# Moored weather and ocean buoy

**Who needs it, and why**
- A research group that moors instruments on a cold continental shelf, in 70 m of water, and needs weather and sea data between ship visits.
- Lost ship time costs more than the buoy. This is a premium product: reliability comes before price.
- Volume: 12 a year.

**What it measures**
- Wind speed and direction from 3 m/s, at least 3.5 m above the water.
- Air temperature, humidity and pressure; sunlight.
- Sea temperature and salinity, 0.5 to 1.2 m down.
- One more instrument may be hung later at the buoy's middle, through a clear way of 600 mm.

**Duty**
- Six months unattended in near-freezing water, reporting by satellite. Sunlight cannot be counted on for power.
- Amber light through nights of up to 16 hours; radar reflector to ISO 8729.
- Electronics housings to IP67.

**Sea and ship**
- Mooring pull: 20 kN, straight down or at up to 45 degrees to any side. The mooring ends in the shackle of a 19 mm chain.
- Reserve buoyancy: at least 1.8 t above its own mass.
- Unmoored, it rights itself from 60 degrees.
- Crews catch what they can reach. One lifting point, or a sling round one upright of the superstructure, must bear 13 kN alone.
- The upper instruments need protection from the ship's side; whatever gives it bears 400 N downward anywhere.

**Limits and fits**
- At most 2.55 m wide (road transport), 6.8 m tall from mooring link to top, and 800 kg rigged.
- The wind sensor fits the group's one-inch pipe (33.4 to 33.7 mm outside), and is swapped at sea without setting its direction again.

**Making**
- A small marine fabrication workshop. Twelve a year will not repay hard moulds.

## Design

## What the sea and the ship ask

Three loads size the structure: 20 kN at the mooring, also at 45 degrees; 13 kN on one lifting point; and 13 kN on one upright. Since 13 kN is twice the weight of 660 kg, I design to 660 kg, not to the 800 kg allowed.

Reserve buoyancy of 1.8 t on 660 kg needs (660 + 1,800) / 1,025 = 2.4 m³ of hull.

## Main choices

| Question | Taken | Rejected, and why |
|---|---|---|
| Hull form | Ring, 2,300 mm across | An upright cylinder 1.0 m across would be 3.1 m long. Its waterplane lifts the metacentre only 76 mm, so it would need ballast. A solid disc blocks the middle. |
| Hull build | Laminate over foam | A moulded hollow shell needs a mould, and floods when holed. |
| Tower | Four legs | Three legs on the same circle enclose a third less shelf: 0.51 against 0.78 m². |
| Below the hull | Stiff steel bridle | Chain goes slack, and cannot hold the sea sensor at its depth. |
| Lifting points | Hinged bails | A fixed eye 60 mm from its rod puts 780 N m on a seat that opens at 557. |
| Electronics housing | PVC pipe | A metal can would need an aerial outside. |

## A ring that floats high

The section is an upright oval, 760 wide and 930 deep, on a radius of 770. It displaces 2.68 m³: 2,750 − 660 = 2,090 kg in reserve. That is 20.5 kN, so the full mooring pull all but submerges it.

It floats about 260 mm deep. The waterplane then runs from 429 to 1,111 mm radius, and the metacentre stands about 1.4 m above the centre of mass. Filling the middle would stiffen it by only 2%. The opening is 777 mm inside its seam tape.

## Four rods join everything

Tower foot, hull and bridle foot are clamped by one-inch stainless rods. A greased nut at 260 N m gives 260 / (0.17 × 0.0254) = 60 kN. Foam cannot take that, so a laminate sleeve, 60 outside and 30 inside, runs from foot to foot and bears 60,000 / 2,121 = 28 MPa.

A mooring pull at 45 degrees puts 14.1 kN sideways, 1.24 m below the feet. Across 1.57 m this pulls one foot away from the hull with 11.2 kN; its share of the downward pull adds 3.5 kN. The total of 14.7 kN leaves the joint shut.

Phenolic bushes part the aluminium tower from the stainless rods. Below, rod and bridle share the zinc anodes.

## The mooring eye

The 38 mm legs aim at a point 8 mm above the shackle pin, so pulls run mostly along them. The worst leg takes 17.3 kN, welded along its side 19 mm off its axis: 61 MPa of bending plus 15 direct.

Doublers and the bushes' flanges make the eye 80 wide, in a shackle jaw of 82. Phenolic bushes keep the galvanised mooring from consuming the anodes. A steel sleeve inside them takes the pin's wear and spreads side pulls. I estimate 40 MPa at the bushes' mouths, of 50 allowed. The link, 76 × 104 inside, admits the chain's shackle.

## Lifting by whatever is caught

Each bail hinges on its rod's axis, 36 mm above the tower foot. A level snatch gives 13 × 36 = 468 N m; the clamped seat opens at 60 × 9.29 = 557. That takes 468 / 9.29 = 50 kN of clamping, and torque alone can miss by a quarter: the rods must be tightened by measured stretch, and the bushes' creep worked out.

A sling on one leg bends the tower, whose equipment bay has no diagonals. The legs are 48.3 mm pipe with 7.14 walls, a section modulus of 8,340 mm³. I estimate 100 MPa at the welds, of the 110 that welding leaves. A 3.68 mm wall has 5,350 mm³ and would yield.

## Two axes that the wind turns

There is no motor; wind torque must beat bearing friction.

- **Propeller:** at 3 m/s, 5.6 Pa on 9,550 mm² of blade gives 0.053 N. Times pitch / 2π (47 mm), that is 0.0025 N m, against an estimated 0.0005 to start.
- **Vane:** 10 degrees off the wind at 3 m/s, the 25,800 mm² fin gives about 0.024 N m, against an estimated 0.011.

A six-pole magnet on the shaft excites a fixed coil, so no slip rings add friction. A pin in the mast enters a notch in the sensor's post and keeps the direction zero.

## Six months without sun

The mean draw is 18.4 mA: 18.4 mA × 4,380 h = 81 Ah. Three packs in the tube and one in the white box should give 116 Ah in the cold. The lantern has its own pack: about 15 Ah used, of 17.7.

Batteries give off hydrogen. Tube and lantern each have a catalyst and a relief valve, and the box has a membrane vent.

## Pieces, materials and processes

| Pieces | Material | Process at 12 a year | What it asks of the shape |
|---|---|---|---|
| Core | Rigid foam | Routed in quarters, glued | 100 mm tiers, staggered butts |
| Shells | Glass cloth in epoxy, 8 mm | Laid over the core | Conical bands; halves meet at the widest line |
| Pads, rod sleeves, bushes | Phenolic laminate | Turned or sawn | Round; pads get a milled saddle |
| Tower | Aluminium 6061-T6 | Pipe and bar sawn, plate laser-cut, welded | Notched ends, drains |
| Shelves, rack chassis | Aluminium 5052-H32 | Laser-cut, bent | Open corners |
| Bridle | Stainless 316 | Bar sawn, plate cut, welded | Eye bored after welding |
| Tube, base, collar | PVC | Sawn, turned | Cemented sockets |
| Tube cap | Acetal | Turned, milled | Flat seats for connectors |
| Box tub and lid | ASA | Vacuum formed on a simple tool | 3 degrees of draft |
| Wind sensor body, propeller | PA12 | Nylon powder printing | The neck that fits the rotor is bored |

Bought: the other sensors, logger peripherals, through rods, batteries, bearings, shackle, link, anodes, reflector and lantern lens.

## Cables

Five cables plug into the cap radially. Those for the air probe, white box and sea sensor gather down the tube and run under a channel on the right front leg; the wind and light cables go to their own masts. The sea cable passes through a pipe in the hull, then a chafe hose on the bridle.

## Assembly and service

Glue the core, lay the shells, and set sleeves and pads. Bolt on bridle and tower, then pump sealant in below until it shows above. Fit the instruments, then the cables. For service, the tube is vented and the cables unplugged; six screws then free the cap, and the whole rack lifts out with it, wind mast included.

## Check against the brief

- **Width, height:** met, 2,303 mm over the seam tape, of 2,550, and 6.23 m, of 6.8.
- **Mass:** to be weighed; I expect 660 kg of the 800, before the diagonals and second lantern.
- **Reserve buoyancy:** met, 2.09 t of the 1.8 asked, and still 1.95 at 800 kg.
- **Clear way:** met through the hull, 777 mm; missed 0.5 m below it, where the sea sensor's clamps leave about 460 mm, or 360 centred on the buoy's axis. Two M12 studs on the bottom rails take a hanger. Both bridle rails must rise 280 mm with the sensor, each then standing 126 mm further out: 360 + 2 × 126 = 612 mm. Their joints at the foot cheeks have to be worked out, and the sensor must shift along its rail, as its end would strike a cheek.
- **Heights:** met on a slack mooring, wind at 4.2 m and sea sensor at 0.82 m down. The full 20 kN sinks the hull some 0.6 m further. The wind sensor still meets its height then if the pull is straight down, at 4.2 − 0.6 = 3.6 m; a mast 0.2 m shorter would leave it at 3.4. A pull at 45 degrees also heels the buoy: the height at that heel has to be worked out, and the mast lengthened to suit. The sea sensor misses its depth then, at about 1.4 m down; the raised rails put it 0.54 m down, and about 1.15 at full pull. Both have little in hand: from about 710 kg (2,750 − 20,000 / 9.81) the full pull takes the hull right under, so they must be worked out again with the weighed mass.
- **Wind from 3 m/s:** to be tested.
- **Pipe fit and direction on swapping:** met by the 34.1 mm socket and the index pin.
- **Righting from 60 degrees:** to be tested with that added weight aloft; I estimate 70 without it.
- **Mooring, 20 kN at 45 degrees:** to be tested; the bushes are the tight spot.
- **Lifting, 13 kN:** to be proof-tested; the tower welds have a tenth in hand. Over people that is too little: the equipment bay needs diagonals, and all welds down to the feet a new sum; the diagonals must pass outside box, lantern and reflector, and be bolted, so that these still come out.
- **Guard, 400 N:** the ring's pipe sees 47 MPa (100 N m / 2,140 mm³); its gusset welds are to be tested. It keeps a ship's side off the vane up to 14.7 degrees of heel (tangent 362 / 1,382); if the buoy can heel further alongside, the ring must be wider.
- **Six months, night light:** to be tested with cold batteries.
- **IP67:** to be tested on tube, box and lantern; missed by the wind sensor.
- **Radar:** the bought unit is to ISO 8729, but leans 8.9 degrees with its leg: its maker must confirm that angle, or new lugs must set it upright. Its range from only 1.75 m above the water, among the tower's pipes, is to be tested.
- **Other measurements, satellite reports:** bought units are fitted for them; to be tested.
- **Chain's shackle:** met by the link, whose 22 mm bar enters a 19 mm shackle's 32 mm jaw.
- **Cost:** not costed.

Two points stay open. The wind sensor's labyrinth is only rain-tight: its junction board must be potted and its potentiometer sealed, and the vane's friction summed again. There is no lightning earth: a path from mast to bridle, past the insulating bushes, has to be designed.

The nearest leg with its cable guard dims the lantern over roughly 25 degrees, and the radar reflector over as much again. A boat from there could run into the buoy, so a second lantern, flashing in step, must cover both sectors and whatever the diagonals shade; its place has to be worked out.

The model below still lacks the raised rails, the diagonals, the second lantern, the longer mast, the wind sensor's sealing and the lightning path. I won't release it without all six.

design.py (build123d, millimetres) builds the pieces and their assembly, and ends with product, the parts list, where each made piece names the folder of its shop programs. Its other words: bodies: what moves as one, the first standing still; joins: how the copies of a body hold; joints: a tree, each at 0 in the pose drawn; holds_by: the pair that keeps a setting, or hand, or load; stops: copies that meet at the end of a range; cables: drawn only; order: each copy with the way it comes from, and how far; show: about six seconds of the product at work; stands: false if it is held, hung or bolted down; mounted: what a wall, door or bench holds; slack: loose by nature, but captive; carries: the load of its use; yearly: how many are made in a year; spec: the ratings, loads, sizes and flows of such a product. Part 1 of 5:

FILE: design.py
"""Toroid weather and ocean buoy: ring hull, four-legged instrument tower, rigid mooring bridle."""
from math import acos, asin, atan2, cos, degrees, hypot, pi, radians, sin, sqrt, tan

from build123d import *


# ---------------------------------------------------------------- stock and threads
LEG_D, LEG_WALL = 48.3, 7.14  # 1 1/2 inch pipe; schedule 160, as one leg takes the crane's sling
PIPE_D, PIPE_WALL = 33.7, 3.2  # 1 inch pipe, which the wind sensor's post fits
RAIL_WALL = 4.5  # the rails are schedule 80, as welding softens their ends
UPPER_RAIL_WALL, LOWER_RAIL_D = 6.35, 40  # the bay that takes the sling has schedule 160 rails above, and solid bars below
TUBE_D, TUBE_WALL = 168.3, 7.1  # 6 inch schedule 40 PVC pipe
TUBE_BORE = TUBE_D - 2 * TUBE_WALL
PLATE = 6
VENT_D = 4  # vents and drains the welded pipes
PITCH = {2.5: 0.45, 3: 0.5, 4: 0.7, 5: 0.8, 6: 1, 8: 1.25, 12: 1.75}  # ISO metric coarse
CLEAR = {3: 3.4, 4: 4.5, 5: 5.5, 6: 6.6, 8: 9, 12: 13.5}  # ISO 273 clearance holes
HEXAGON = {4: (7, 2.8), 5: (8, 3.5), 6: (10, 4), 8: (13, 5.3), 12: (18, 7.5)}  # ISO 4017: across flats, head height
LOCK_NUT = {4: 5, 5: 6.2, 6: 7, 8: 9.2, 12: 14.4}  # heights, with the nylon crown
CORNERS = RIGHT_REAR, LEFT_REAR, LEFT_FRONT, RIGHT_FRONT = 45, 135, 225, 315
SIDES = FRONT, RIGHT, REAR, LEFT = 0, 90, 180, 270
STANDING, HANGING = (Align.CENTER, Align.CENTER, Align.MIN), (Align.CENTER, Align.CENTER, Align.MAX)

# ---------------------------------------------------------------- hull
Z_HULL = 2115  # the widest line, where the two shells meet
HULL_R, HULL_HALF_WIDTH, HULL_HALF_DEPTH = 770, 380, 465  # the ring's section is an upright oval
LAMINATE_T = 8  # glass cloth, laid wet over the foam core
HULL_BANDS = 32  # the oval runs in conical bands, within 0.6 mm of the curve
TIER_T, TIERS, TIER_STAGGER = 100, 5, 15  # each half of the core is a stack of foam boards, in quarters whose butts lie to either side in turn
TAPE_WIDTH, TAPE_T = 50, 1.5
GLUE, BED_T, BED_D = 0.18, 1.5, 165  # the hull's bond lines, and the bed under a pad
ROD_R, ROD_D, ROD_PITCH, ROD_LENGTH = 785, 25.4, 3.175, 1245  # 1 inch 8 UNC, one rod a foot
ROD_NUT_AF, ROD_NUT_H, ROD_WASHER_D, ROD_WASHER_T, ROD_HOLE = 38.1, 27, 50, 3, 27
SLEEVE_D, SLEEVE_BORE, SLEEVE_HOLE = 60, 30, 60.25
SHELL_HOLE = 66  # leaves room to grout the sleeves in the laminate
CABLE_PIPE_D, CABLE_PIPE_BORE, CABLE_PIPE_HOLE, CABLE_PIPE_R = 32, 26, 32.25, 660  # leads the sea cable through the hull and the waves
Z_CABLE_PIPE = (1470, 2610)
PAD_D, PAD_FOOT_D, PAD_LAND, PAD_CHAMFER, PAD_SADDLE = 150, 180, 12, 4, 22
TOP_PAD_H, BOTTOM_PAD_H = 35, 120  # above the hull's crown, and below its underside
Z_TOP_PAD, Z_BOTTOM_PAD = Z_HULL + HULL_HALF_DEPTH + TOP_PAD_H, Z_HULL - HULL_HALF_DEPTH - BOTTOM_PAD_H
FOOT_T, FOOT_HOLE, BRIDLE_FOOT_T = 20, 32, 15
FILL_THREAD, FILL_PITCH, FILL_DEPTH, FOOT_VENT_Z = 8, 1, 9, 4.5  # sealant goes in at the bridle's foot, and shows at a vent in the tower's
BUSH_FLANGE_D, BUSH_FLANGE_T, BUSH_D, BUSH_BORE, BUSH_LENGTH = 56, 4, 31.6, 25.8, 12
BAIL_PLATE_T, BAIL_PLATE_OUT, BAIL_REST = 8, 76, (13, 100)  # the idle bail lies on this plate, clear of the aluminium foot
BAIL_BLOCK, BAIL_BLOCK_H, BAIL_PIVOT = 60, 44, 24  # the bail's hinge crosses the rod's axis, so that no pull prises the seat open
BAIL_D, BAIL_R, BAIL_LEG, BAIL_EAR, BAIL_FLAT = 25, 36, 80, 22, 58
EAR_T, EAR_W, EAR_BLEND = 0.4 * BAIL_D, 1.96 * BAIL_D, 1.2 * BAIL_D  # the bail's ends, as they are hammered flat
BAIL_PIN_D, BAIL_PIN_FROM, BAIL_PIN_LENGTH, EAR_HOLE, BAIL_BORE = 20, 15, 31, 20.25, 20.5
BAIL_DROOP = degrees(atan2(BAIL_PIVOT, BAIL_PLATE_OUT) - asin(BAIL_D / 2 / hypot(BAIL_PIVOT, BAIL_PLATE_OUT)))
BAIL_SWINGS = 3 * [121.4] + [109.5]  # from its rest on the plate until it meets the tower's leg; the fourth meets the cable guard
LIFT, Z_MASS = 13000, 2230  # newtons on one sling, twice the buoy's weight as the ship rolls; the buoy hangs with its centre of mass under the sling

# ---------------------------------------------------------------- tower
Z_FOOT = Z_TOP_PAD + FOOT_T
LEG_R, LEG_LEAN = 725, 8.9  # radius at the feet; lean toward the axis
FOOT_W, FOOT_IN, FOOT_OUT = 115, 96, 55  # from the rod's hole
Z_BOTTOM_RAIL, Z_LOWER_RAIL, Z_UPPER_RAIL, Z_TOP_RAIL = 2788, 3265, 4068, 4728
OPEN_SIDES = (FRONT, RIGHT, REAR)  # the two lowest levels leave the left side free
RAIL_SHORT, LOWER_RAIL_SHORT = 18, 21  # a rail's horns end this far from the leg's axis
Z_TOP = Z_TOP_RAIL + PIPE_D / 2
Z_DECK = Z_TOP + PLATE
LEG_LENGTH = (Z_TOP - Z_FOOT) / cos(radians(LEG_LEAN))
RING_R, Z_RING, Z_RING_GUSSET = 710, 4847, 4575
GUSSET, GUSSET_CLIP = 130, 14
DECK_HOLE, TRIM_T, TRIM_LEG, TRIM_SQUEEZE = 176, 2, 8, 0.3  # rubber trim on the top plate, round the tube and under the cables
CROSSING_X, CROSSING_W = 205, 60  # where the cables cross the top plate's edge
TAB_W, TAB_REACH, TAB_NOSE, TAB_STUD = 220, 50, 24, 110
SHELF_H, SHELF_T, SHELF_BEND, SHELF_NOTCH = 25, 4, 5, 40
LOWER_SHELF_LEFT = -205
Z_LOWER = Z_LOWER_RAIL + LOWER_RAIL_D / 2 + SHELF_H
Z_UPPER = Z_UPPER_RAIL + PIPE_D / 2 + SHELF_H
GUARD_W, GUARD_H, GUARD_WALL, GUARD_OUT = 76, 38, 4, 46  # channel over the cables on the right front leg
Z_GUARD, GUARD_LENGTH = 2715, 1855
SADDLE_W, SADDLE_T, SADDLES = 20, 10, (60, 930, 1785)
Z_BANDS = (2735, 2965, 3115, 3215, 3350, 3435, 3735, 3915, 4015, 4245, 4520)
TIE_W, TIE_T, CABLE_D = 9, 1.5, 6
RAIL_TIES, ON_PIPE = range(-200, 201, 100), (PIPE_D + CABLE_D) / 2  # along the upper front rail; a tied cable's centre
SEA_RAIL_TIES = range(-325, 326, 130)  # along the bottom right rail
LANES = AIR_LANE, BOX_LANE, SEA_LANE = -58, -45, -32  # the angles at which the cables lie on the leg under the guard
Z_UPPER_GUARD_TIES, Z_LOWER_GUARD_TIES, Z_SEA_TIES = (4533, 4258), (4002, 3748, 3448), (3202, 2978)  # round the leg and three, two and one of them
Z_AIR_TIE, LEG_LANE = 4135, 45  # a single cable on a leg: the air probe's on the left front one, and the sea cable at the guard's lower end
TIE_SLOT, TIE_WEB = (6, 12), 12  # a tie holds a cable down on a plate through two slots
CROSSING_TIE, LIGHT_TIE = (150, -225, 35), (110, 215, -28)  # x, y and turn on the top plate
SHELF_TIES = [(410, y, 0) for y in (-330, -140, 50)]  # along the lower shelf's right edge

# ---------------------------------------------------------------- bridle and mooring
BRIDLE_D, BRIDLE_LEAN = 38, 32.5  # each leg aims at its rod
BRIDLE_START, BRIDLE_LENGTH = 120, 1225  # along the leg, from the pad
CHEEK_T, CHEEK_GAP, CHEEK_W, CHEEK_LENGTH = 10, 60, 100, 350
WEB_T, WEB_W, WEBS = 10, 88, (140, 325)  # the plates that hold a leg between its cheeks
BRIDLE_FOOT_IN, BRIDLE_FOOT_OUT, BRIDLE_FOOT_W = 83, 75, 100
Z_BRIDLE_RAIL, BRIDLE_RAIL_SHORT = 965, 8
PEG_D, PEG_HOLE, PEG_LENGTH, PEG_UP = 16, 16.25, 100, 75
Z_APEX_TOP, EYE_PLATE_T, APEX_RIB_T = 635, 20, 20
Z_PIN, EYE_R, EYE_HOLE, EYE_PILOT = 290, 70, 64, 56  # the hole is opened in line once the doublers are welded on
DOUBLER_W, DOUBLER_T, DOUBLER_TOP, RIB_TOE = 120, 25, 100, 50  # above the hole: the ribs come down over the doublers
EYE_BUSH_LENGTH, EYE_FLANGE_D, EYE_FLANGE_T = 34.5, 84, 5  # insulating bushes
EYE_SLEEVE_D, EYE_SLEEVE_PLAY, EYE_BORE = 52, 0.4, 33  # the steel sleeve in them; the play takes its zinc and the epoxy
EYE_W = EYE_PLATE_T + 2 * (DOUBLER_T + EYE_FLANGE_T)
SHACKLE_SWING, LINK_SWING = 125, 134  # each way, until steel meets steel
PIN_D, PIN_PITCH, PIN_AF, PIN_HEAD, PIN_NUT_H = 31.8, 3.63, 48, 20, 27  # 8.5 t wide-mouth bolt shackle
JAW, BOW_BAR, BOW_INSIDE, BOW_DEPTH, EAR_D = 82, 28, 115, 164, 66
Z_EYE = Z_PIN + (EYE_BORE - PIN_D) / 2  # the pin hangs on the bottom of its sleeve
BOW_DROP = BOW_DEPTH - BOW_INSIDE / 2
COTTER_D, COTTER_AT = 5, JAW / 2 + BOW_BAR + PIN_NUT_H + 5
MOORING_PULL = 20000  # newtons
LINK_BAR, LINK_W, LINK_L = 22, 76, 104
ANODE_D, ANODE_LENGTH, ANODE_AT, ANODE_SCREW = 84, 90, 470, 29
CT_D, CT_FROM, CT_TO = 80, -510, 80  # the sea temperature and salinity sensor
CT_OFFSET, CT_TILT, CT_CLAMPS = 128, 20, (-220, -60)
KEY, KEY_LENGTH, KEY_PLAY = 10, 220, 0.8  # the key keeps the clamps from turning on their rail
SEA_TIES = (230, 385, 580)  # along the right rear leg
CHAFE_D, CHAFE_BORE, CHAFE_BEND, CHAFE_END = 14, 8, 35, 610  # a hose guards the sea cable from the hull's pipe to past the anode
CLAMP_T, CLAMP_H, CLAMP_GAP, CLAMP_ENDS, CLAMP_BOLTS, CLAMP_THREAD = 20, 54, 2, (-50, 200), (-34, 52, 184), 30

# ---------------------------------------------------------------- electronics tube
BASE_T, BASE_SPIGOT, BASE_BOLT_R, BASE_THREAD = 15, 25, 55, 20
TUBE_SOCKET_D = 155  # the pipe's bore runs from 152.3 to 154.1 (ASTM D1785), so it is cut to size for the base
SPIGOT_D = TUBE_SOCKET_D - 0.2
RELIEF_THREAD, RELIEF_ROOM = 13, 26  # a valve in each base lets out what hydrogen the catalyst leaves
GAS_WAY = 8  # crossed grooves lead the gas under the batteries to the valve
CATALYST = (36, 30, 12)
MAST_PLAY, MAST_BOLT_HOLE = 0.4, 6.1  # the close bolt clocks the mast to the cap, and so to the compass
TUBE_LENGTH = 1138
Z_COLLAR, COLLAR_D, COLLAR_H, COLLAR_SOCKET = Z_UPPER + BASE_T + TUBE_LENGTH - 18, 188, 45, 18
THROAT_D, THROAT_Z = 152, 22  # the collar's throat guides the rack past the pipe's end
Z_CAP = Z_COLLAR + COLLAR_H
CAP_SCREW_R, CAP_SCREWS, CAP_THREAD = 86, 6, 13
JACK_ANGLES = (45, 225)  # two M5 screws in these threads lift a lid out of its seal
CAP_FLANGE, CAP_D, CAP_AF, CAP_SHOULDER, CAP_CONE, CAP_NECK_D, CAP_H = 10, 150, 136, 78, 100, 52, 135
CAP_ROOM_D, CAP_ROOM_H, CAP_SOCKET = 116, 60, 48
SEAL_SEAT_D, SEAL_SPIGOT, SEAL_BORE, SEAL_CORD, SEAL_GROOVE_D, SEAL_GROOVE = 156, 18, 149, 4, 149.5, (-11, -6.4)
PORT_Z, PORT_D, PORT_PITCH, PORTS = 38, 12, 1.5, (0, 60, 120, 180, 240, 300)
SEA_PORT, LIGHT_PORT, WIND_PORT, AIR_PORT, BOX_PORT, VENT_PORT = PORTS
PLUG_REACH, PLUG_DROP, PLUG_THREAD = 54, 42, 15
MAST_BOLT_Z = CAP_H - 16
Z_TUBE_TIES, BUNDLE_ANGLES, TOP_TIE_ANGLES = (4806, 4957, 5188), (296, 300, 304), (195, 245, 352)
PAD_RING_D, PAD_RING_BORE, PAD_RING_T, PAD_RING_SET = 140, 40, 20, 15  # foam under the rack
DISC_D, DISC_T, DISC_NOTCH = 150, 6, 8
PACK_D, PACK_H, PACKS, PACK_VOLTS = 140, 186, 3, 13.5
PACK_STEP = PACK_H + DISC_T
Z_RACK = Z_UPPER + BASE_T + BASE_SPIGOT + PAD_RING_SET
Z_CHASSIS = Z_RACK + DISC_T + PACKS * PACK_STEP
RACK_ROD, PACK_CORE_D, PACK_CORE_WALL, PACK_NIP = 610, 20, 5.8, 1  # the cores are short, so that the rod clamps the packs
CHASSIS_W, CHASSIS_H, CHASSIS_T, CHASSIS_BEND, CHASSIS_HALF, CHASSIS_SIDE = 108, 350, 3, 4, 30, 20
PILLAR_D, PILLAR_THREAD, PILLAR_STUD = 16, 15, 22  # plastic pillars hang the chassis from the cap, and leave the aerial clear of metal
PILLAR_H = Z_CAP + CAP_ROOM_H - Z_CHASSIS - CHASSIS_H
PILLARS = [(x, y) for x in (-28, 28) for y in (-20, 14)]
AERIAL_D, AERIAL_H, AERIAL_THREAD, AERIAL_STUD = 14, 120, 10, 12
BOARD_T, STANDOFF = 1.6, 10
LOGGER_W, LOGGER_H, LOGGER_AT = 84, 150, 120
LOGGER_HOLES = [(x * (LOGGER_W / 2 - 5), y * (LOGGER_H / 2 - 5)) for x in (-1, 1) for y in (-1, 1)]
LOGGER_PLUGS = {"pack 1": (-24, -64), "pack 2": (-8, -64), "pack 3": (8, -64), "compass": (27, 34),  # pin 1 of each
                "wind": (-29, 65), "air": (-12, 65), "light": (2.5, 65), "sea": (19.5, 65), "box": (-36, 43), "radio": (27, 45)}
RADIO, RADIO_AT, RADIO_HOLES = (76, 120, 28), 120, ((-30, -50), (30, 50))  # behind the logger
COMPASS, COMPASS_AT, COMPASS_HOLES = (50, 56, 16), 300, ((-19, -22), (19, 22))  # far from the cells' steel cans
DESICCANT, DESICCANT_AT = (70, 56, 18), 235

# ---------------------------------------------------------------- wind sensor, from the crossing of its two axes
Z_WIND = 6115  # the full mooring pull sinks the hull some 600, and still leaves this 3.6 m above the water
POST_D, POST_BOTTOM, POST_SOCKET, POST_TOP, POST_NECK_D = 40, -258, -205, -137, 34
Z_WIND_MAST = Z_CAP + CAP_H - CAP_SOCKET
WIND_MAST_LENGTH = Z_WIND + POST_SOCKET - Z_WIND_MAST
POST_BAND_Z, POST_BAND_W = -249, 12
INDEX_D, INDEX_LENGTH, INDEX_REACH, INDEX_Z, INDEX_PLAY = 5, 35, 19.5, -251, 0.2  # a pin in the mast and a notch in the post keep the vane's zero
Z_WIND_TIES = (5490, 5690, 5770)
JBOX_W, JBOX_H, JBOX_Z, JBOX_FLOOR, JBOX_RIM, JBOX_WALL, JBOX_COVER = 56, 80, -196, -21, -54, 3, 3
JBOX_GASKET_T, JBOX_GASKET_SET = 1.5, 1.2
JBOX_SCREWS = [(x * 23, y * 35) for x, y in ((-1, -1), (1, 1), (-1, 1), (1, -1))]
JBOARD_W, JBOARD_H, JBOARD_X, JBOARD_UP = 46, 46, -27, 4
JBOARD_HOLES = ((-18.5, -18.5), (18.5, -18.5), (18.5, 18.5))
JBOARD_PLUGS = {"cable": (-8.75, -12), "transducer": (-15, 16)}
JBOX_GLAND_X, WIRE_WAY_D, WIRE_WAY_Z, PILOT_D = -42, 7, -168, 2.3
SPINDLE_D, SPINDLE_BORE, SPINDLE_BOTTOM, SPINDLE_TOP = 12, 8, -163, -13
VANE_BEARING_D, VANE_BEARING_W, VANE_BEARING_RING, VANE_BEARINGS = 24, 6, 15.8, (-134, -30)  # 6901
VANE_PRESS, VANE_END_PLAY, JOURNAL_PLAY = 0.07, 0.4, 0.01  # the end play is set, and lets the rotor grow in the sun
ROTOR_D, ROTOR_BOTTOM, ROTOR_STEP, ROTOR_TOP, ROTOR_NECK_D, ROTOR_SKIRT_BORE, ROTOR_BORE = 44, -142, -62, -23, 33.8, 37, 21
NECK_SEAT_D, NECK_SEAT_TOP = ROTOR_NECK_D + 0.05, -31  # the housing is bored to fit the rotor, up to its latch
LATCH_GROOVE, LATCH_GROOVE_D = (-30, -27), 31.4
LATCH_T, LATCH_W, LATCH_BARB, LATCH_ROOT, LATCH_TIP = 2.2, 8, 1, -45, -11
HOLDER_D, HOLDER_CORE_D, HOLDER_SCREW_Z, HOLDER_LEAD_Z = 28, 24, -17, -10.5
POT_D, POT_BOTTOM, POT_TOP, POT_SHAFT_D, POT_SHAFT_TOP = 19, -8, 4, 3, 12
COIL_D, COIL_BOTTOM = 30, -6
COUPLING_D, COUPLING_BOTTOM, COUPLING_TOP = 22, 5.5, 13
TONGUE_W, TONGUE_Y, TONGUE_TOP, TONGUE_PLAY = 4, 4, 18, 0.25  # off the centre, so that it enters one way only
BARREL_D, BARREL_FRONT, BARREL_TAPER, BARREL_REAR, NECK_D = 48, 55, -30, -70, 46
BOOM_D, BOOM_END_D, BOOM_SPIGOT_D, BOOM_SPIGOT, BOOM_WALL = 40, 20, 32, 24, 1.8
FIN_ROOT, FIN_CORNER, FIN_REAR, FIN_H, FIN_T = -235, -272, -365, 228, 3
NOSE_THREAD, NOSE_PITCH, NOSE_REAR, NOSE_RELIEF, NOSE_RELIEF_D, NOSE_SEAL_BORE = 30, 1.5, 40, 49, 27.8, 31
NOSE_BUSH_D, NOSE_BUSH_REAR = 38, 33
NOSE_D, NOSE_TAPER, NOSE_WAIST, NOSE_TIP_D, NOSE_SPIGOT, NOSE_SPIGOT_D, NOSE_FRONT, NOSE_BORE = 46, 80, 116, 21, 126, 17.5, 132, 9
SHAFT_D, SHAFT_REAR, SHAFT_FRONT, SHAFT_THREAD, SHAFT_PITCH = 6.35, 20, 180, 16, 1.27  # the nut is 1/4-20 UNC
SMALL_BEARING_D, SMALL_BEARING_W, SMALL_FLANGE_D, SMALL_FLANGE_W, SMALL_RING_D = 12.7, 4.76, 13.9, 1.14, 8.3  # FR188
BALL_TRACK_D, BALL_TRACK_W = 10.5, 2  # the room of its balls
SMALL_PRESS = 0.01
MAGNET_D, MAGNET_BORE, MAGNET_W, MAGNET_COLLAR_D, MAGNET_SCREW_X, END_PLAY = 20, 10, 5, 15, 31, 0.5
HUB_D, HUB_STEP, HUB_FRONT, HUB_PIN_X, HUB_PIN_D, HUB_PIN_LENGTH = 12, 137, 147, 142, 2, 16
PROP_D, PROP_PITCH, PROP_HUB_D, PROP_REAR, PROP_FRONT, BLADE_T, BLADES = 180, 294, 22, 138, 168, 2, 4

# ---------------------------------------------------------------- light sensor on the second mast
MAST_XY, MAST_LENGTH = 262, 638
SOCKET_D, SOCKET_WALL, SOCKET_LENGTH, SOCKET_BOLTS = 42.4, 4, 140, (75, 122)
SOCKET_GUSSET_L, SOCKET_GUSSET_H, SOCKET_GUSSETS = 80, 60, (180, 270)
HEAD_D, HEAD_T, HEAD_PLUG, HEAD_BOLT_Z, HEAD_SCREW_R, HEAD_GAP = 135, 14, 40, -22, 54, 24
Z_HEAD = Z_DECK + MAST_LENGTH
LIGHT_BASE_T, LIGHT_BODY_D, LIGHT_BODY_H, LIGHT_GUARD_D, DOME_D = 28, 98, 46, 136, 52
Z_MAST_TIES, Z_SOCKET_TIE = (4950, 5120, 5330), Z_DECK + sum(SOCKET_BOLTS) / 2

# ---------------------------------------------------------------- air probe in its radiation shield
Z_BRACKET, SHIELD_X = 4345, 124  # where the arm leaves the leg; the shield's distance from the leg's axis
SEAT_W, SEAT_H, SEAT_WALL, SEAT_LENGTH = 25, 12, 3, 60  # a channel that lies on the leg
SEAT_BACK = sqrt(LEG_D ** 2 - (SEAT_W - 2 * SEAT_WALL) ** 2) / 2 + SEAT_H
SEAT_BAND_W, SEAT_BAND_T, SEAT_BANDS, SEAT_BUCKLE = 12.7, 0.7, (-21, 21), (2.5, 12, 15)  # 1/2 inch banding
ARM_D, ARM_RISE, ARM_END = 12, 38, 35  # the arm ends under the shield's plate, this far from its centre
ARM_LENGTH = (SHIELD_X - ARM_END - SEAT_BACK) / cos(radians(ARM_RISE))
SHIELD_PLATE_D, SHIELD_PLATE_T, SHIELD_TAB = 64, 4, (50, 20)
SHIELD_Z = ARM_LENGTH * sin(radians(ARM_RISE)) + SHIELD_PLATE_T
SHIELD_D, SHIELD_FLAT_D, SHIELD_BORE, SHIELD_T, SHIELD_SKIRT, SHIELD_STEP = 90, 70, 34, 2, 18, 12  # each skirt hangs past the next dish: no straight ray reaches the probe
SHIELD_RINGS, SHIELD_LIDS, SHIELD_STUD_R, SHIELD_STUD = 10, 2, 24, 12
SHIELD_POST_D, SHIELD_FOOT = 8, 8  # the posts lift the lowest skirt off the plate
PROBE_D, PROBE_TOP, PROBE_BOTTOM, PROBE_PLUG, PROBE_GLAND, PROBE_GLAND_THREAD = 16, 85, -115, 85, 25, 12

# ---------------------------------------------------------------- radar reflector
Z_REFLECTOR, REFLECTOR_IN = 3694, 185  # along the left front leg, and inboard of it
REFLECTOR_D, REFLECTOR_H, REFLECTOR_WAIST, REFLECTOR_END_D = 235, 600, 190, 50
REFLECTOR_BAND, REFLECTOR_BAND_T, REFLECTOR_THREAD = 14, 4, 16
LUG_W, LUG_T, LUG_SHIM = 40, 10, 1.6  # washers are added or left out to suit the welded lugs

# ---------------------------------------------------------------- white box
BOX_X, BOX_Y, BOX_L, BOX_W, BOX_H = 110, 210, 430, 255, 258  # the tub's length and width are those at its foot
BOX_T, BOX_DRAFT, BOX_CORNER, BOX_HEEL, BOX_BEND = 4, 3, 25, 12, 4
Z_BOX_STEP, BOX_STEP, BOX_STEP_H = 172, 3, 16  # a step stiffens the wall under the rim
RIM_L, RIM_W, RIM_CORNER, RIM_HOLE = 520, 345, 22, 5.8
GASKET_W, GASKET_T, GASKET_SET, LID_SPACER_D = 23, 6, 4, 8  # sponge, which the spacers keep at two thirds
LID_L, LID_W, LID_H, LID_CORNER, LID_EDGE = 550, 375, 50, 36, 12
LID_PANEL, LID_PANEL_H, LID_PANEL_SLOPE = (430, 255), 8, 14  # a raised panel stiffens the lid, and sheds rain
FRAME_W, FRAME_T, INSERT_D, INSERT_LENGTH = 25, 12, 6, 9  # a frame in the lid takes the screws from below, under its skirt
LID_SCREW_IN, LID_SCREW_STEP = 11, 145
LID_SCREWS = [((k - 1.5) * LID_SCREW_STEP, y * (RIM_W / 2 - LID_SCREW_IN)) for k in range(4) for y in (-1, 1)] + [
    (x * (RIM_L / 2 - LID_SCREW_IN), y * LID_SCREW_STEP / 2) for x in (-1, 1) for y in (-1, 1)]
FLOOR_L, FLOOR_W, FLOOR_CORNER, BOX_FLOOR_T = 402, 228, 12, 3  # a plate that is bedded in the tub carries all that is inside
FLOOR_BED_T = 1  # an elastic bed seals the tub's holes, and lets it grow against the plate
FLOOR_BOSS_D, FLOOR_BOSS_H, FLOOR_BOSS_THREAD, TUB_HOLE_PLAY = 20, 28, 17, 2  # blind, so that the shelf's bolts let no water in; the play lets the tub grow
BOX_BOLTS = [(x * 180, y * 100) for x in (-1, 1) for y in (-1, 1)]
BOX_GLAND_Y, BOX_GLAND_Z, BOX_GLAND, BOX_GLAND_THREAD = -65, 150, 16, 11
RESERVE, RESERVE_X = (210, 140, 130), -70  # reserve battery
CHOCK_T, CHOCK_W, CHOCK_HORN = 10, 16, 40
STRAP_W, STRAP_T, STRAP_BEND, STRAP_STUD = 40, 2, 3, 97
BAROMETER, BAROMETER_X, BAROMETER_STUD = (64, 90, 30), 130, 54
NIPPLE_D, NIPPLE_H, NIPPLE_Y, HOSE_D = 5, 12, 30, 8
STATIC_Y, STATIC_BOSS_D, STATIC_BOSS_H, BARB_HEAD = 94, 25, 25, 5  # the barometer's way through the floor
STATIC_DROP, STATIC_D, STATIC_T, STATIC_GAP = 140, 70, 3, 10  # its static head hangs in free air under the shelf
STUD_LENGTH, STUD_FLANGE, STUD_HOLE = 12, 6.5, 7  # ISO 13918 weld studs leave the floor whole
STRIP_AT, STRIP_PAD, STRIP_SCREWS, STRIP_THREAD = (110, -90), (44, 24), (-12, 12), 7  # terminal strip
STRIP_POLES, STRIP_PITCH, STRIP_W, STRIP_H, STRIP_BODY_H, STRIP_WIRE_Z = 5, 8, 16.5, 13, 6.4, 3.4
FLOOR_STUDS = [(RESERVE_X, y * STRAP_STUD) for y in (-1, 1)] + [(BAROMETER_X, y * BAROMETER_STUD) for y in (-1, 1)]

# ---------------------------------------------------------------- lantern
LANTERN_X, LANTERN_Y, CAN_LENGTH = 285, -290, 165
Z_LANTERN = Z_LOWER + BASE_T + CAN_LENGTH
LANTERN_DECK_D, LANTERN_DECK_T, LANTERN_ROD_R, LANTERN_ROD = 230, 15, 100, 220
LANTERN_BORE, CARRIER_D, CARRIER_T, CARRIER_HOLE, CARRIER_SCREW_R = 96, 124, 6, 44, 55  # the flasher comes out from below
LANTERN_PACK_W, LANTERN_PACK_H, LANTERN_PACK_CORNER, PACK_SOCKET = 104, 107, 13, (14, 10, 8)
NEST_LEVELS, NEST_SQUEEZE, NEST_NOTCH_R, NEST_WEB, BATTERY_PAD_D = (0, 45), 0.5, 30, 6, 100  # fingers reach the pack's sides above the nests
LENS_D, LENS_BORE, LENS_H, LENS_CONE, LENS_SEAT, LENS_DEPTH = 135, 120, 198, 66, 4, 180
BELT_R, BELT_HALF, PRISM_H, PRISM_SLOPES = 34, 12, 6, (23, 29, 33)  # a Fresnel drum round the LEDs, which halves the beam's height
FLASHER_D, FLASHER_HOLE_R, FLASHER_POST, FLASHER_PLUG, LED_UP = 90, 40, 80, (-1.25, 0), 3  # the LEDs stand higher than the white box


# ================================================================ geometry that the pieces share
def polar(radius, angle):
    return radius * cos(radians(angle)), radius * sin(radians(angle))


def circle_of(radius, count, start=0):
    return [polar(radius, start + k * 360 / count) for k in range(count)]


def aim(point, direction):
    """A place whose z axis points along direction."""
    return Plane(origin=point, z_dir=direction).location


def leg_radius(z):
    return LEG_R - (z - Z_FOOT) * tan(radians(LEG_LEAN))


def tower_half(z):
    """Half the side of the square on which the legs' axes stand at height z."""
    return leg_radius(z) / sqrt(2)


def on_leg(corner, z):
    """On a tower leg's axis: z up the leg, x outward."""
    return Rot(0, 0, corner) * Pos(leg_radius(z), 0, z) * Rot(0, -LEG_LEAN, 0)


def bridle_radius(z):
    return ROD_R - (Z_BOTTOM_PAD - z) * tan(radians(BRIDLE_LEAN))


def bridle_point(along, out=0):
    """Radius and height of a point along a bridle leg, and outward of its axis."""
    s, c = sin(radians(BRIDLE_LEAN)), cos(radians(BRIDLE_LEAN))
    return ROD_R - along * s + out * c, Z_BOTTOM_PAD - along * c - out * s


def on_bridle(corner, along):
    """On a bridle leg's axis: z up the leg, x outward."""
    return Rot(0, 0, corner) * Pos(ROD_R, 0, Z_BOTTOM_PAD) * Rot(0, BRIDLE_LEAN, 0) * Pos(0, 0, -along)


TOWER_SLOPE = tan(radians(LEG_LEAN)) / sqrt(2)
BRIDLE_SLOPE = -tan(radians(BRIDLE_LEAN)) / sqrt(2)
BRIDLE_HALF = bridle_radius(Z_BRIDLE_RAIL) / sqrt(2)


def leg_axes(half, slope):
    """The two legs that a rail meets, in the rail's own coordinates."""
    return [(Vector(end * half, 0, 0), Vector(-end * slope, slope, 1).normalized()) for end in (-1, 1)]


def half_section(points):
    """A sketch to revolve about z, from (diameter, z) points."""
    with BuildSketch(Plane.XZ) as section:
        Polygon(*[(d / 2, z) for d, z in points], align=None)
    return section.sketch


def annulus(outside, bore, plane=Plane.XY):
    with BuildSketch(plane) as section:
        Circle(outside / 2)
        Circle(bore / 2, mode=Mode.SUBTRACT)
    return section.sketch


def bent_section(points, thickness, radius, plane):
    """The edge of a bent strip whose middle runs through points; radius is the bends' inside."""
    with BuildSketch(plane) as section:
        with BuildLine():
            FilletPolyline(*points, radius=radius + thickness / 2)
        trace(line_width=thickness)
    return section.sketch


def tapped_hole(size, depth):
    """The room that a blind tapped hole takes, from z = 0 down."""
    core, floor = size - PITCH[size], -depth - 3 * PITCH[size]
    with BuildPart() as hole:
        revolve(half_section([(0, 0), (size, 0), (size, -depth), (core, -depth), (core, floor), (0, floor)]), Axis.Z)
    return hole.part


def pipe(outside, wall, length, cross_holes=()):
    """A pipe up from z = 0, with M6 clearance holes along y at the given heights."""
    with BuildPart() as part:
        extrude(annulus(outside, outside - 2 * wall), length)
        for z in cross_holes:
            with Locations(aim((0, 0, z), (0, 1, 0))):
                Cylinder(CLEAR[6] / 2, 2 * outside, mode=Mode.SUBTRACT)
    return part.part


def rail(half, slope, leg_d, short, hole_d, wall=RAIL_WALL, through=False):
    """A pipe along x, notched to the leg at each end, with a drain or a peg hole at its middle."""
    with BuildPart() as part:
        extrude(annulus(PIPE_D, PIPE_D - 2 * wall, Plane.YZ), half - short, both=True)
        with Locations(*[aim(at, along) for at, along in leg_axes(half, slope)]):
            Cylinder(leg_d / 2, 4 * PIPE_D, mode=Mode.SUBTRACT)
        with Locations((0, 0, 0 if through else -PIPE_D)):
            Cylinder(hole_d / 2, 2 * PIPE_D, mode=Mode.SUBTRACT)
    return part.part


def tray(left, right, half, height, thickness, radius, notches, holes, ends=None):
    """A sheet with its four edges folded down, top at z = 0; notches: the open corners at left and right; ends: their height, if it differs."""
    reach = radius + thickness
    corners = [(left, -half), (right, -half), (right, half), (left, half)]
    cuts = [notches[0], notches[1], notches[1], notches[0]]
    edges = [[(reach + 1, -thickness / 2), (thickness / 2, -thickness / 2), (thickness / 2, -tall)] for tall in (height, ends or height)]
    with BuildPart() as part:
        with BuildSketch():
            with Locations(((left + right) / 2, 0)):
                Rectangle(right - left - 2 * reach - 2, 2 * half - 2 * reach - 2)
            for corner, cut in zip(corners, cuts):
                with Locations(corner):
                    Rectangle(2 * cut, 2 * cut, mode=Mode.SUBTRACT)
            for x, y, d in holes:
                with Locations((x, y)):
                    Circle(d / 2, mode=Mode.SUBTRACT)
        extrude(amount=-thickness)
        for k in range(4):
            start, run = Vector(corners[k]), Vector(corners[k - 3]) - Vector(corners[k])
            way = run.normalized()
            across = Plane(start + way * cuts[k], x_dir=Vector(0, 0, 1).cross(way), z_dir=way)
            extrude(bent_section(edges[k % 2], thickness, radius, across), run.length - cuts[k] - cuts[k - 3], dir=way)
    return part.part


def wrapped(radius, others, grow=0):
    """What a taut band encloses round a circle at the origin and smaller ones (x, y, radius)."""
    with BuildSketch() as inside:
        Circle(radius + grow)
        for x, y, small in others:
            toward, spread = degrees(atan2(y, x)), degrees(acos((radius - small) / hypot(x, y)))
            near = [polar(radius + grow, toward + side * spread) for side in (1, -1)]
            far = [Vector(x, y) + Vector(polar(small + grow, toward + side * spread)) for side in (-1, 1)]
            Polygon((0, 0), near[1], far[0], (x, y), far[1], near[0], align=None)
            with Locations((x, y)):
                Circle(small + grow)
        for (x, y, small), (u, v, _) in zip(others, others[1:]):
            if hypot(u - x, v - y) < 3 * small:  # it runs straight over neighbours
                with Locations(Pos((x + u) / 2, (y + v) / 2) * Rot(0, 0, degrees(atan2(v - y, u - x)))):
                    Rectangle(hypot(u - x, v - y), 2 * (small + grow))
    return inside.sketch


def cable_tie(radius, *bundles, lying=CABLE_D):
    """A tie round a pipe and what lies on it, each bundle as (angle, radius); lying."""
    cables = [(*polar(radius + lying / 2, angle), size) for angle, size in bundles]
    with BuildPart() as part:
        extrude(wrapped(radius, cables, TIE_T), TIE_W / 2, both=True)
        extrude(wrapped(radius, cables), TIE_W, both=True, mode=Mode.SUBTRACT)
        with Locations(Rot(0, 0, bundles[0][0] - 110) * Pos(radius + 4, 0, 0)):
            Box(6, 9, TIE_W + 3)
    return part.part


def tie_web(cables):
    """The strip of plate between a tie's two slots."""
    return TIE_WEB + (cables - 1) * CABLE_D


def plate_tie(thickness, cables=1):
    """A tie through two slots of a plate whose top is z = 0, over cables that lie side by side along y."""
    web, top = tie_web(cables), CABLE_D + 0.4
    with BuildPart() as part:
        for grow, mode in ((TIE_T, Mode.ADD), (0, Mode.SUBTRACT)):
            with BuildSketch(Plane.XZ) as loop:
                with Locations((0, -thickness - grow)):
                    Rectangle(web + 2 * grow, thickness + top + 2 * grow, align=(Align.CENTER, Align.MIN))
                fillet(loop.vertices().group_by(Axis.Y)[-1], CABLE_D - 1 + grow)
            extrude(amount=TIE_W / 2, both=True, mode=mode)
        with Locations((0, 0, -thickness - 4)):
            Box(9, TIE_W + 3, 6)
    return part.part


def tie_place(x, y, turn):
    return Pos(x, y, 0) * Rot(0, 0, turn)


def tie_slots(tie, cables=1):
    return [tie_place(*tie) * Pos(side * (tie_web(cables) + TIE_SLOT[0]) / 2, 0, 0) for side in (-1, 1)]


# ================================================================ standard parts
def hexagon(across, plane=Plane.XY):
    with BuildSketch(plane) as section:
        RegularPolygon(across / 2, 6, major_radius=False)
    return section.sketch


def hex_bolt(size, length):
    across, head = HEXAGON[size]
    with BuildPart() as part:
        extrude(hexagon(across), head)
        Cylinder(size / 2, length, align=HANGING)
    return part.part


def cap_screw(size, length):
    with BuildPart() as part:
        Cylinder(size * 0.75 + 0.5, size, align=STANDING)
        Cylinder(size / 2, length, align=HANGING)
        extrude(hexagon(size * 0.8, Plane.XY.offset(size)), -size * 0.55, mode=Mode.SUBTRACT)
    return part.part


def pan_screw(size, length):
    across, head = (5, 2.1) if size == 2.5 else (5.5, 2.4)
    with BuildPart() as part:
        Cylinder(across / 2, head, align=STANDING)
        chamfer(part.edges().sort_by(Axis.Z)[-1], 0.9)
        Cylinder(size / 2, length, align=HANGING)
        with Locations(Pos(0, 0, head), Pos(0, 0, head) * Rot(0, 0, 90)):
            Box(size, 0.6, head, mode=Mode.SUBTRACT)
    return part.part


def nut(bore, across, height, collar=0):
    """A hexagon nut on z = 0; collar: the height of a lock nut's nylon crown."""
    with BuildPart() as part:
        extrude(hexagon(across), height - collar)
        Cylinder(across * 0.47, height, align=STANDING)
        Cylinder(bore / 2, 3 * height, mode=Mode.SUBTRACT)
    return part.part


def lock_nut(size):
    return nut(size, HEXAGON[size][0], LOCK_NUT[size], LOCK_NUT[size] / 4)


def ring(outside, bore, height, bottom=0):
    with BuildPart() as part:
        extrude(annulus(outside, bore, Plane.XY.offset(bottom)), height)
    return part.part


def rod(size, length):
    """Threaded rod or set screw, from z = 0 down."""
    with BuildPart() as part:
        Cylinder(size / 2, length, align=HANGING)
    return part.part


def pin(size, length):
    """Dowel pin, from z = 0 up."""
    with BuildPart() as part:
        Cylinder(size / 2, length, align=STANDING)
    return part.part


def o_ring(bore, cord):
    with BuildPart() as part:
        Torus((bore + cord) / 2, cord / 2)
    return part.part


def gland(size, cable, across, height, thread=8):
    """A cable gland on z = 0, its thread pointing down."""
    with BuildPart() as part:
        revolve(half_section([(cable, -thread), (size, -thread), (size, 0), (across, 0), (across, height - 5), (cable + 3, height), (cable, height)]), Axis.Z)
        for z, tall in ((0, 3.5), (7, height - 14)):
            extrude(hexagon(across + 0.2, Plane.XY.offset(z)), tall)
        Cylinder(cable / 2, 3 * height, mode=Mode.SUBTRACT)
    return part.part


def make_fill_nipple():
    """DIN 71412 A, on z = 0. Its ball keeps the sealant in until that has set."""
    with BuildPart() as part:
        revolve(half_section([(0, -5.5), (FILL_THREAD, -5.5), (FILL_THREAD, 0), (6, 3), (4.9, 4.4), (4.9, 5.8), (6.5, 6.8), (6.5, 7.9), (3.2, 10.5), (0, 10.5)]), Axis.Z)
        extrude(hexagon(9), 3)
    return part.part


def module(size, holes=()):
    """A cased electronic unit on z = 0, with M3 holes in its back."""
    with BuildPart() as part:
        Box(*size, align=STANDING)
        fillet(part.edges().filter_by(Axis.Z), 3)
        for hole in holes:
            with Locations(hole):
                Cylinder(1.5, 8, align=STANDING, mode=Mode.SUBTRACT)
    return part.part


# ================================================================ hull
ROD_PLACES = [polar(ROD_R, corner) for corner in CORNERS]
CABLE_PIPE_AT = polar(CABLE_PIPE_R, RIGHT_REAR)
CORE_HOLES = [(ROD_R, SLEEVE_HOLE), (CABLE_PIPE_R, CABLE_PIPE_HOLE)]  # the stack is glued on jig pins through these; one of the small ones then takes the cable pipe


def hull_profile(inset=0):
    """(diameter, z) over the ring's upper half, from its outer rim to its inner one."""
    turns = [pi * k / HULL_BANDS for k in range(HULL_BANDS + 1)]
    return [(2 * (HULL_R + (HULL_HALF_WIDTH - inset) * cos(t)), round((HULL_HALF_DEPTH - inset) * sin(t), 6)) for t in turns]


def tier_start(tier):
    """The angle of a quarter's first butt, from its rod."""
    return TIER_STAGGER * (-1) ** tier - 45


def core_quarter(tier):
    """A quarter of one board of the core, counted from the widest line. It lies on z = 0, with its rod toward +x."""
    with BuildPart() as part:
        with BuildSketch(Plane.XZ.rotated((0, 0, tier_start(tier)))):
            Polygon(*[(d / 2, z - tier * TIER_T) for d, z in hull_profile(LAMINATE_T)], align=None)
            Rectangle(2 * HULL_R, TIER_T, align=Align.MIN, mode=Mode.INTERSECT)
        revolve(axis=Axis.Z, revolution_arc=90)
        for radius, d in CORE_HOLES:
            with Locations((radius, 0)):
                Hole(d / 2)
    return part.part


def make_core_waist():
    return core_quarter(0)


def make_core_flank():
    return core_quarter(1)


def make_core_bilge():
    return core_quarter(2)


def make_core_shoulder():
    return core_quarter(3)


def make_core_crown():
    return core_quarter(4)


def make_hull_shell():
    """One half of the laminate. It is laid on the core, which is then turned over for the other."""
    with BuildPart() as part:
        revolve(half_section(hull_profile() + hull_profile(LAMINATE_T)[::-1]), Axis.Z)
        with Locations(*ROD_PLACES):
            Hole(SHELL_HOLE / 2)
        with Locations(CABLE_PIPE_AT):
            Hole(CABLE_PIPE_HOLE / 2)
    return part.part


def seam_tape(rim, next_point, side):
    """Glass tape laid over the joint of the two halves."""
    edge = rim[0] + (next_point[0] - rim[0]) * TAPE_WIDTH / 2 / next_point[1]
    bed = [(d + side * 0.2, z) for d, z in ((edge, -TAPE_WIDTH / 2), (rim[0], 0), (edge, TAPE_WIDTH / 2))]
    with BuildPart() as part:
        revolve(half_section(bed + [(d + side * 2 * TAPE_T, z) for d, z in bed[::-1]]), Axis.Z)
    return part.part


def make_outer_seam_tape():
    return seam_tape(*hull_profile()[:2], 1)


def make_inner_seam_tape():
    return seam_tape(*hull_profile()[:-3:-1], -1)


def make_rod_sleeve():
    return pipe(SLEEVE_D, (SLEEVE_D - SLEEVE_BORE) / 2, Z_TOP_PAD - Z_BOTTOM_PAD)


def make_rod_sealant():
    """From the bottom pad's face. It fills the sleeve and both feet's holes, so that no sea water stands round the rod's thread"""
    sleeve = Z_TOP_PAD - Z_BOTTOM_PAD
    top = sleeve + FOOT_T - BUSH_LENGTH
    wall = [(ROD_HOLE, -BRIDLE_FOOT_T), (ROD_HOLE, 0), (SLEEVE_BORE, 0), (SLEEVE_BORE, sleeve), (FOOT_HOLE, sleeve), (FOOT_HOLE, top)]
    with BuildPart() as part:
        revolve(half_section([*wall, (ROD_D, top), (ROD_D, -BRIDLE_FOOT_T)]), Axis.Z)
    return part.part


def make_cable_pipe():
    return pipe(CABLE_PIPE_D, (CABLE_PIPE_D - CABLE_PIPE_BORE) / 2, Z_CABLE_PIPE[1] - Z_CABLE_PIPE[0])


def make_pipe_grommet():
    """Its flange lies on z = 0."""
    with BuildPart() as part:
        revolve(half_section([(CABLE_D, -12), (CABLE_PIPE_BORE - 1, -12), (CABLE_PIPE_BORE + 0.4, -9), (CABLE_PIPE_BORE + 0.4, 0), (CABLE_PIPE_D, 0),
                              (CABLE_PIPE_D, 4), (2 * CABLE_D, 4), (CABLE_D, -2)]), Axis.Z)
    return part.part


def pad_outside(height):
    return [(PAD_D - 2 * PAD_CHAMFER, 0), (PAD_D, -PAD_CHAMFER), (PAD_D, -PAD_LAND), (PAD_FOOT_D, -height - PAD_SADDLE)]


def pad_seat(height):
    """(distance from the hull's axis, z) across the hull's crown, which lies this far under z = 0."""
    return [(d / 2, z - HULL_HALF_DEPTH - height) for d, z in hull_profile() if abs(d / 2 - ROD_R) < PAD_FOOT_D]


def about_hull(points):
    """What these points sweep about the hull's axis, which lies toward -x of a rod."""
    with BuildPart() as part:
        with BuildSketch(Plane.XZ):
            Polygon(*[(r - ROD_R, z) for r, z in points], align=None)
        revolve(axis=Axis((-ROD_R, 0, 0), (0, 0, 1)))
    return part.part


def make_sleeve_collar():
    """It fills the shell's hole round the sleeve, so that the laminate takes the foot's side load"""
    with BuildPart() as part:
        extrude(annulus(SHELL_HOLE - GLUE, SLEEVE_HOLE), PAD_SADDLE, both=True)
        add(about_hull(pad_seat(LAMINATE_T - GLUE) + pad_seat(0)[::-1]), mode=Mode.INTERSECT)
    return part.part


def make_pad_bed():
    with BuildPart() as part:
        extrude(annulus(BED_D, SLEEVE_HOLE), PAD_SADDLE, both=True)
        add(about_hull(pad_seat(0) + pad_seat(-BED_T)[::-1]), mode=Mode.INTERSECT)
    return part.part


def hard_pad(height):
    with BuildPart() as part:
        revolve(half_section([(0, 0), *pad_outside(height), (0, -height - PAD_SADDLE)]), Axis.Z)
        add(about_hull(pad_seat(height - BED_T)), mode=Mode.SUBTRACT)
        Hole(SLEEVE_HOLE / 2)
    return part.part


def make_top_pad():
    return hard_pad(TOP_PAD_H)


def make_bottom_pad():
    return hard_pad(BOTTOM_PAD_H)


def bush_profiles(d, bore, length, flange_d, flange_t):
    """The outside and the inside of a bush whose flange lies on z = 0."""
    return ([(d - 2, -length), (d, 1 - length), (d, 0), (flange_d, 0), (flange_d, flange_t)],
            [(bore + 1, -length), (bore, 0.5 - length), (bore, flange_t - 0.5), (bore + 1, flange_t)])


def flanged_bush(outside, inside):
    with BuildPart() as part:
        revolve(half_section(outside + inside[::-1]), Axis.Z)
    return part.part


ISOLATING_BUSH = bush_profiles(BUSH_D, BUSH_BORE, BUSH_LENGTH, BUSH_FLANGE_D, BUSH_FLANGE_T)


def make_isolating_bush():
    """It parts the rod from the aluminium tower. Below, rod and nut bear on the bare bridle, whose anodes protect them."""
    return flanged_bush(*ISOLATING_BUSH)


def make_bail_plate():
    """Welded under the block, and narrow there, where the bail's ears swing past it."""
    stem = BUSH_FLANGE_D
    with BuildPart() as part:
        with BuildSketch() as outline:
            with Locations((BAIL_PLATE_OUT, 0)):
                Rectangle(BAIL_PLATE_OUT + stem / 2, stem, align=(Align.MAX, Align.CENTER))
                Rectangle(*BAIL_REST, align=(Align.MAX, Align.CENTER))
            fillet(outline.vertices(), 5)
            Circle(ROD_HOLE / 2, mode=Mode.SUBTRACT)
        extrude(amount=BAIL_PLATE_T)
    return part.part


def make_bail_block():
    with BuildPart() as part:
        Box(BAIL_BLOCK, BAIL_BLOCK, BAIL_BLOCK_H, align=STANDING)
        Hole(ROD_HOLE / 2)
        with Locations(aim((0, 0, BAIL_PIVOT), (0, 1, 0))):
            Cylinder(BAIL_BORE / 2, 2 * BAIL_BLOCK, mode=Mode.SUBTRACT)
    return part.part

def make_bail():
    """It hinges about y, and swings into line with a hand line or a crane's sling; one alone bears the buoy."""
    flat_end = BAIL_FLAT - BAIL_EAR
    start = flat_end + EAR_BLEND
    with BuildPart() as part:
        with BuildLine():
            Line((start, -BAIL_R), (BAIL_LEG, -BAIL_R))
            CenterArc((BAIL_LEG, 0), BAIL_R, -90, 180)
            Line((BAIL_LEG, BAIL_R), (start, BAIL_R))
        with BuildSketch(Plane((start, -BAIL_R, 0), z_dir=(1, 0, 0))):
            Circle(BAIL_D / 2)
        sweep()
        for y in (-BAIL_R, BAIL_R):
            with BuildSketch(Plane((flat_end, y, 0), x_dir=(0, 0, 1), z_dir=(1, 0, 0))) as ear:
                Rectangle(EAR_W, EAR_T)
            with BuildSketch(Plane((start, y, 0), x_dir=(0, 0, 1), z_dir=(1, 0, 0))):
                Circle(BAIL_D / 2)
            loft()
            extrude(ear.sketch, -BAIL_FLAT)
        with Locations(Rot(90, 0, 0)):
            Cylinder(EAR_HOLE / 2, 4 * BAIL_R, mode=Mode.SUBTRACT)
    return part.part


def make_bail_pin():
    """Welded into an ear of the bail, it turns in the block."""
    return pin(BAIL_PIN_D, BAIL_PIN_LENGTH)


# ================================================================ tower
LEG_VENT_Z = 40


def make_tower_leg():
    level = (sin(radians(LEG_LEAN)), 0, cos(radians(LEG_LEAN)))
    with BuildPart() as part:
        extrude(annulus(LEG_D, LEG_D - 2 * LEG_WALL, Plane.XY.offset(-LEG_D)), LEG_LENGTH + 2 * LEG_D)
        split(bisect_by=Plane((0, 0, 0), z_dir=level), keep=Keep.TOP)
        split(bisect_by=Plane((0, 0, LEG_LENGTH), z_dir=level), keep=Keep.BOTTOM)
        with Locations(aim((0, 0, LEG_VENT_Z), (-1, 0, 0))):
            Cylinder(VENT_D / 2, LEG_D, align=STANDING, mode=Mode.SUBTRACT)
    return part.part


def foot_blank(inward, outward, width, thickness, hole_d):
    """Its rod's hole is at the origin, and x points outward."""
    with BuildPart() as part:
        with BuildSketch():
            with Locations(((outward - inward) / 2, 0)):
                RectangleRounded(outward + inward, width, 15)
            Circle(hole_d / 2, mode=Mode.SUBTRACT)
        extrude(amount=thickness)
    return part.part


def tower_foot_blank():
    return foot_blank(FOOT_IN, FOOT_OUT, FOOT_W, FOOT_T, FOOT_HOLE)


def make_tower_foot():
    with BuildPart() as part:
        add(tower_foot_blank())
        with Locations(aim((0, 0, FOOT_VENT_Z), (1, 0, 0))):
            Cylinder(VENT_D / 2, FOOT_OUT, align=STANDING, mode=Mode.SUBTRACT)
    return part.part


def tower_rail(z, wall=RAIL_WALL):
    return rail(tower_half(z), TOWER_SLOPE, LEG_D, RAIL_SHORT, VENT_D, wall)


def make_bottom_rail():
    return tower_rail(Z_BOTTOM_RAIL)


def make_lower_rail():
    half = tower_half(Z_LOWER_RAIL)
    with BuildPart() as part:
        with BuildSketch(Plane.YZ):
            Circle(LOWER_RAIL_D / 2)
        extrude(amount=half - LOWER_RAIL_SHORT, both=True)
        with Locations(*[aim(at, along) for at, along in leg_axes(half, TOWER_SLOPE)]):
            Cylinder(LEG_D / 2, 4 * LOWER_RAIL_D, mode=Mode.SUBTRACT)
    return part.part


def make_upper_rail():
    return tower_rail(Z_UPPER_RAIL, UPPER_RAIL_WALL)


def make_top_rail():
    return tower_rail(Z_TOP_RAIL)


def gusset(root, first, second):
    """A triangle along two directions from root, its corner clipped to clear the weld."""
    root, first, second = Vector(root), Vector(first).normalized(), Vector(second).normalized()
    with BuildPart() as part:
        with BuildSketch():
            Polygon(root + first * GUSSET_CLIP, root + first * GUSSET, root + first * GUSSET + second * 5,
                    root + second * GUSSET + first * 5, root + second * GUSSET, root + second * GUSSET_CLIP, align=None)
        extrude(amount=PLATE / 2, both=True)
    return part.part


def make_knee_gusset():
    lean = TOWER_SLOPE / hypot(1, TOWER_SLOPE)
    return gusset((PIPE_D / 2 * lean + LEG_D / 2 * hypot(1, lean), PIPE_D / 2), (1, 0), (lean, 1))


def make_corner_gusset():
    return gusset((PIPE_D / 2, PIPE_D / 2), (1, 0), (0, 1))


def make_rail_tab():
    """Carries a stud for an instrument that hangs in the hull's opening."""
    with BuildPart() as part:
        with BuildSketch() as outline:
            Polygon((-TAB_W / 2, -8), (TAB_W / 2, -8), (TAB_W / 2, 8), (0, TAB_REACH + TAB_NOSE + 8), (-TAB_W / 2, 8), align=None)
            fillet(outline.vertices().sort_by(Axis.Y)[-1], TAB_NOSE)
            with Locations((0, TAB_REACH)):
                Circle(CLEAR[12] / 2, mode=Mode.SUBTRACT)
        extrude(amount=PLATE)
    return part.part


DECK_HALF = tower_half(Z_TOP) + LEG_D / 2 - 0.5


def make_top_plate():
    with BuildPart() as part:
        with BuildSketch():
            RectangleRounded(2 * DECK_HALF, 2 * DECK_HALF, LEG_D / 2)
            Circle(DECK_HOLE / 2, mode=Mode.SUBTRACT)
            with Locations((MAST_XY, MAST_XY)):
                Circle(VENT_D, mode=Mode.SUBTRACT)  # drains the mast
            with Locations(*tie_slots(CROSSING_TIE, len(LANES)), *tie_slots(LIGHT_TIE)):
                Rectangle(*TIE_SLOT, mode=Mode.SUBTRACT)
        extrude(amount=PLATE)
    return part.part


def trim_section(edge, back):
    """(distance, z) round the top plate's edge; back: how thick the rubber is before the edge."""
    leg, low, high = edge + TRIM_LEG, -TRIM_T, PLATE + TRIM_T
    return [(edge - back, low), (leg, low), (leg, 0), (edge, 0), (edge, PLATE), (leg, PLATE), (leg, high), (edge - back, high)]


def make_tube_trim():
    with BuildPart() as part:
        revolve(half_section([(2 * r, z) for r, z in trim_section(DECK_HOLE / 2, (DECK_HOLE - TUBE_D) / 2 + TRIM_SQUEEZE)]), Axis.Z)
    return part.part


def make_edge_trim():
    with BuildPart() as part:
        with BuildSketch(Plane.YZ):
            Polygon(*trim_section(0, TRIM_T), align=None)
        extrude(amount=CROSSING_W / 2, both=True)
    return part.part


def make_ring_gusset():
    """From the guard ring's centre line: x outward, y up."""
    skin, half = LEG_D / 2 / cos(radians(LEG_LEAN)), PIPE_D / 2
    low, high = [(leg_radius(z) + skin - RING_R, z - Z_RING) for z in (Z_RING_GUSSET, Z_TOP)]
    with BuildPart() as part:
        with BuildSketch():
            Polygon(low, (low[0] + 6, low[1]), (0, -half - 5), (0, 0), (-half - 5, 0), high, align=None)
            Circle(half, mode=Mode.SUBTRACT)
        extrude(amount=PLATE / 2, both=True)
    return part.part


def make_guard_ring():
    with BuildPart() as part:
        revolve(annulus(PIPE_D, PIPE_D - 2 * PIPE_WALL, Plane.XZ.shift_origin((RING_R, 0, 0))), Axis.Z)
    return part.part


BASE_BOLTS = circle_of(BASE_BOLT_R, 4, 45)
BASE_HOLES = [(x, y, CLEAR[8]) for x, y in BASE_BOLTS] + [(0, 0, RELIEF_ROOM)]
LANTERN_RODS = circle_of(LANTERN_ROD_R, 4)


def make_lower_shelf():
    half = tower_half(Z_LOWER_RAIL) + SHELF_T / 2
    holes = [(BOX_X + x, BOX_Y + y, CLEAR[8]) for x, y in BOX_BOLTS]
    holes += [(BOX_X + BAROMETER_X, BOX_Y + STATIC_Y, RELIEF_ROOM)]
    holes += [(LANTERN_X + x, LANTERN_Y + y, d) for x, y, d in BASE_HOLES]
    holes += [(LANTERN_X + x, LANTERN_Y + y, CLEAR[6]) for x, y in LANTERN_RODS]
    with BuildPart() as part:
        add(tray(LOWER_SHELF_LEFT, half, half, SHELF_H, SHELF_T, SHELF_BEND, (SHELF_BEND + 2 * SHELF_T, SHELF_NOTCH), holes))
        with Locations(*[slot for tie in SHELF_TIES for slot in tie_slots(tie)]):
            Box(*TIE_SLOT, 4 * SHELF_T, mode=Mode.SUBTRACT)
    return part.part


def make_upper_shelf():
    half = tower_half(Z_UPPER_RAIL) + SHELF_T / 2
    with BuildPart() as part:
        add(tray(-half, half, half, SHELF_H, SHELF_T, SHELF_BEND, (SHELF_NOTCH, SHELF_NOTCH), BASE_HOLES))
        with Locations(*[(x, -half, -SHELF_H) for x in RAIL_TIES]):
            Box(TIE_W + 3, 4 * SHELF_T, 2 * SHELF_T, mode=Mode.SUBTRACT)  # lets a cable tie round the rail
    return part.part


def make_reflector_lug():
    with BuildPart() as part:
        with BuildSketch():
            with Locations((-(REFLECTOR_IN + 12) / 2, 0)):
                Rectangle(REFLECTOR_IN - 12, LUG_W)
            Circle(LEG_D / 2, mode=Mode.SUBTRACT)
            with Locations((-REFLECTOR_IN, 0)):
                Circle(LUG_W / 2)
                Circle(CLEAR[8] / 2, mode=Mode.SUBTRACT)
        extrude(amount=LUG_T)
    return part.part


def make_mast_socket():
    return pipe(SOCKET_D, SOCKET_WALL, SOCKET_LENGTH, SOCKET_BOLTS)
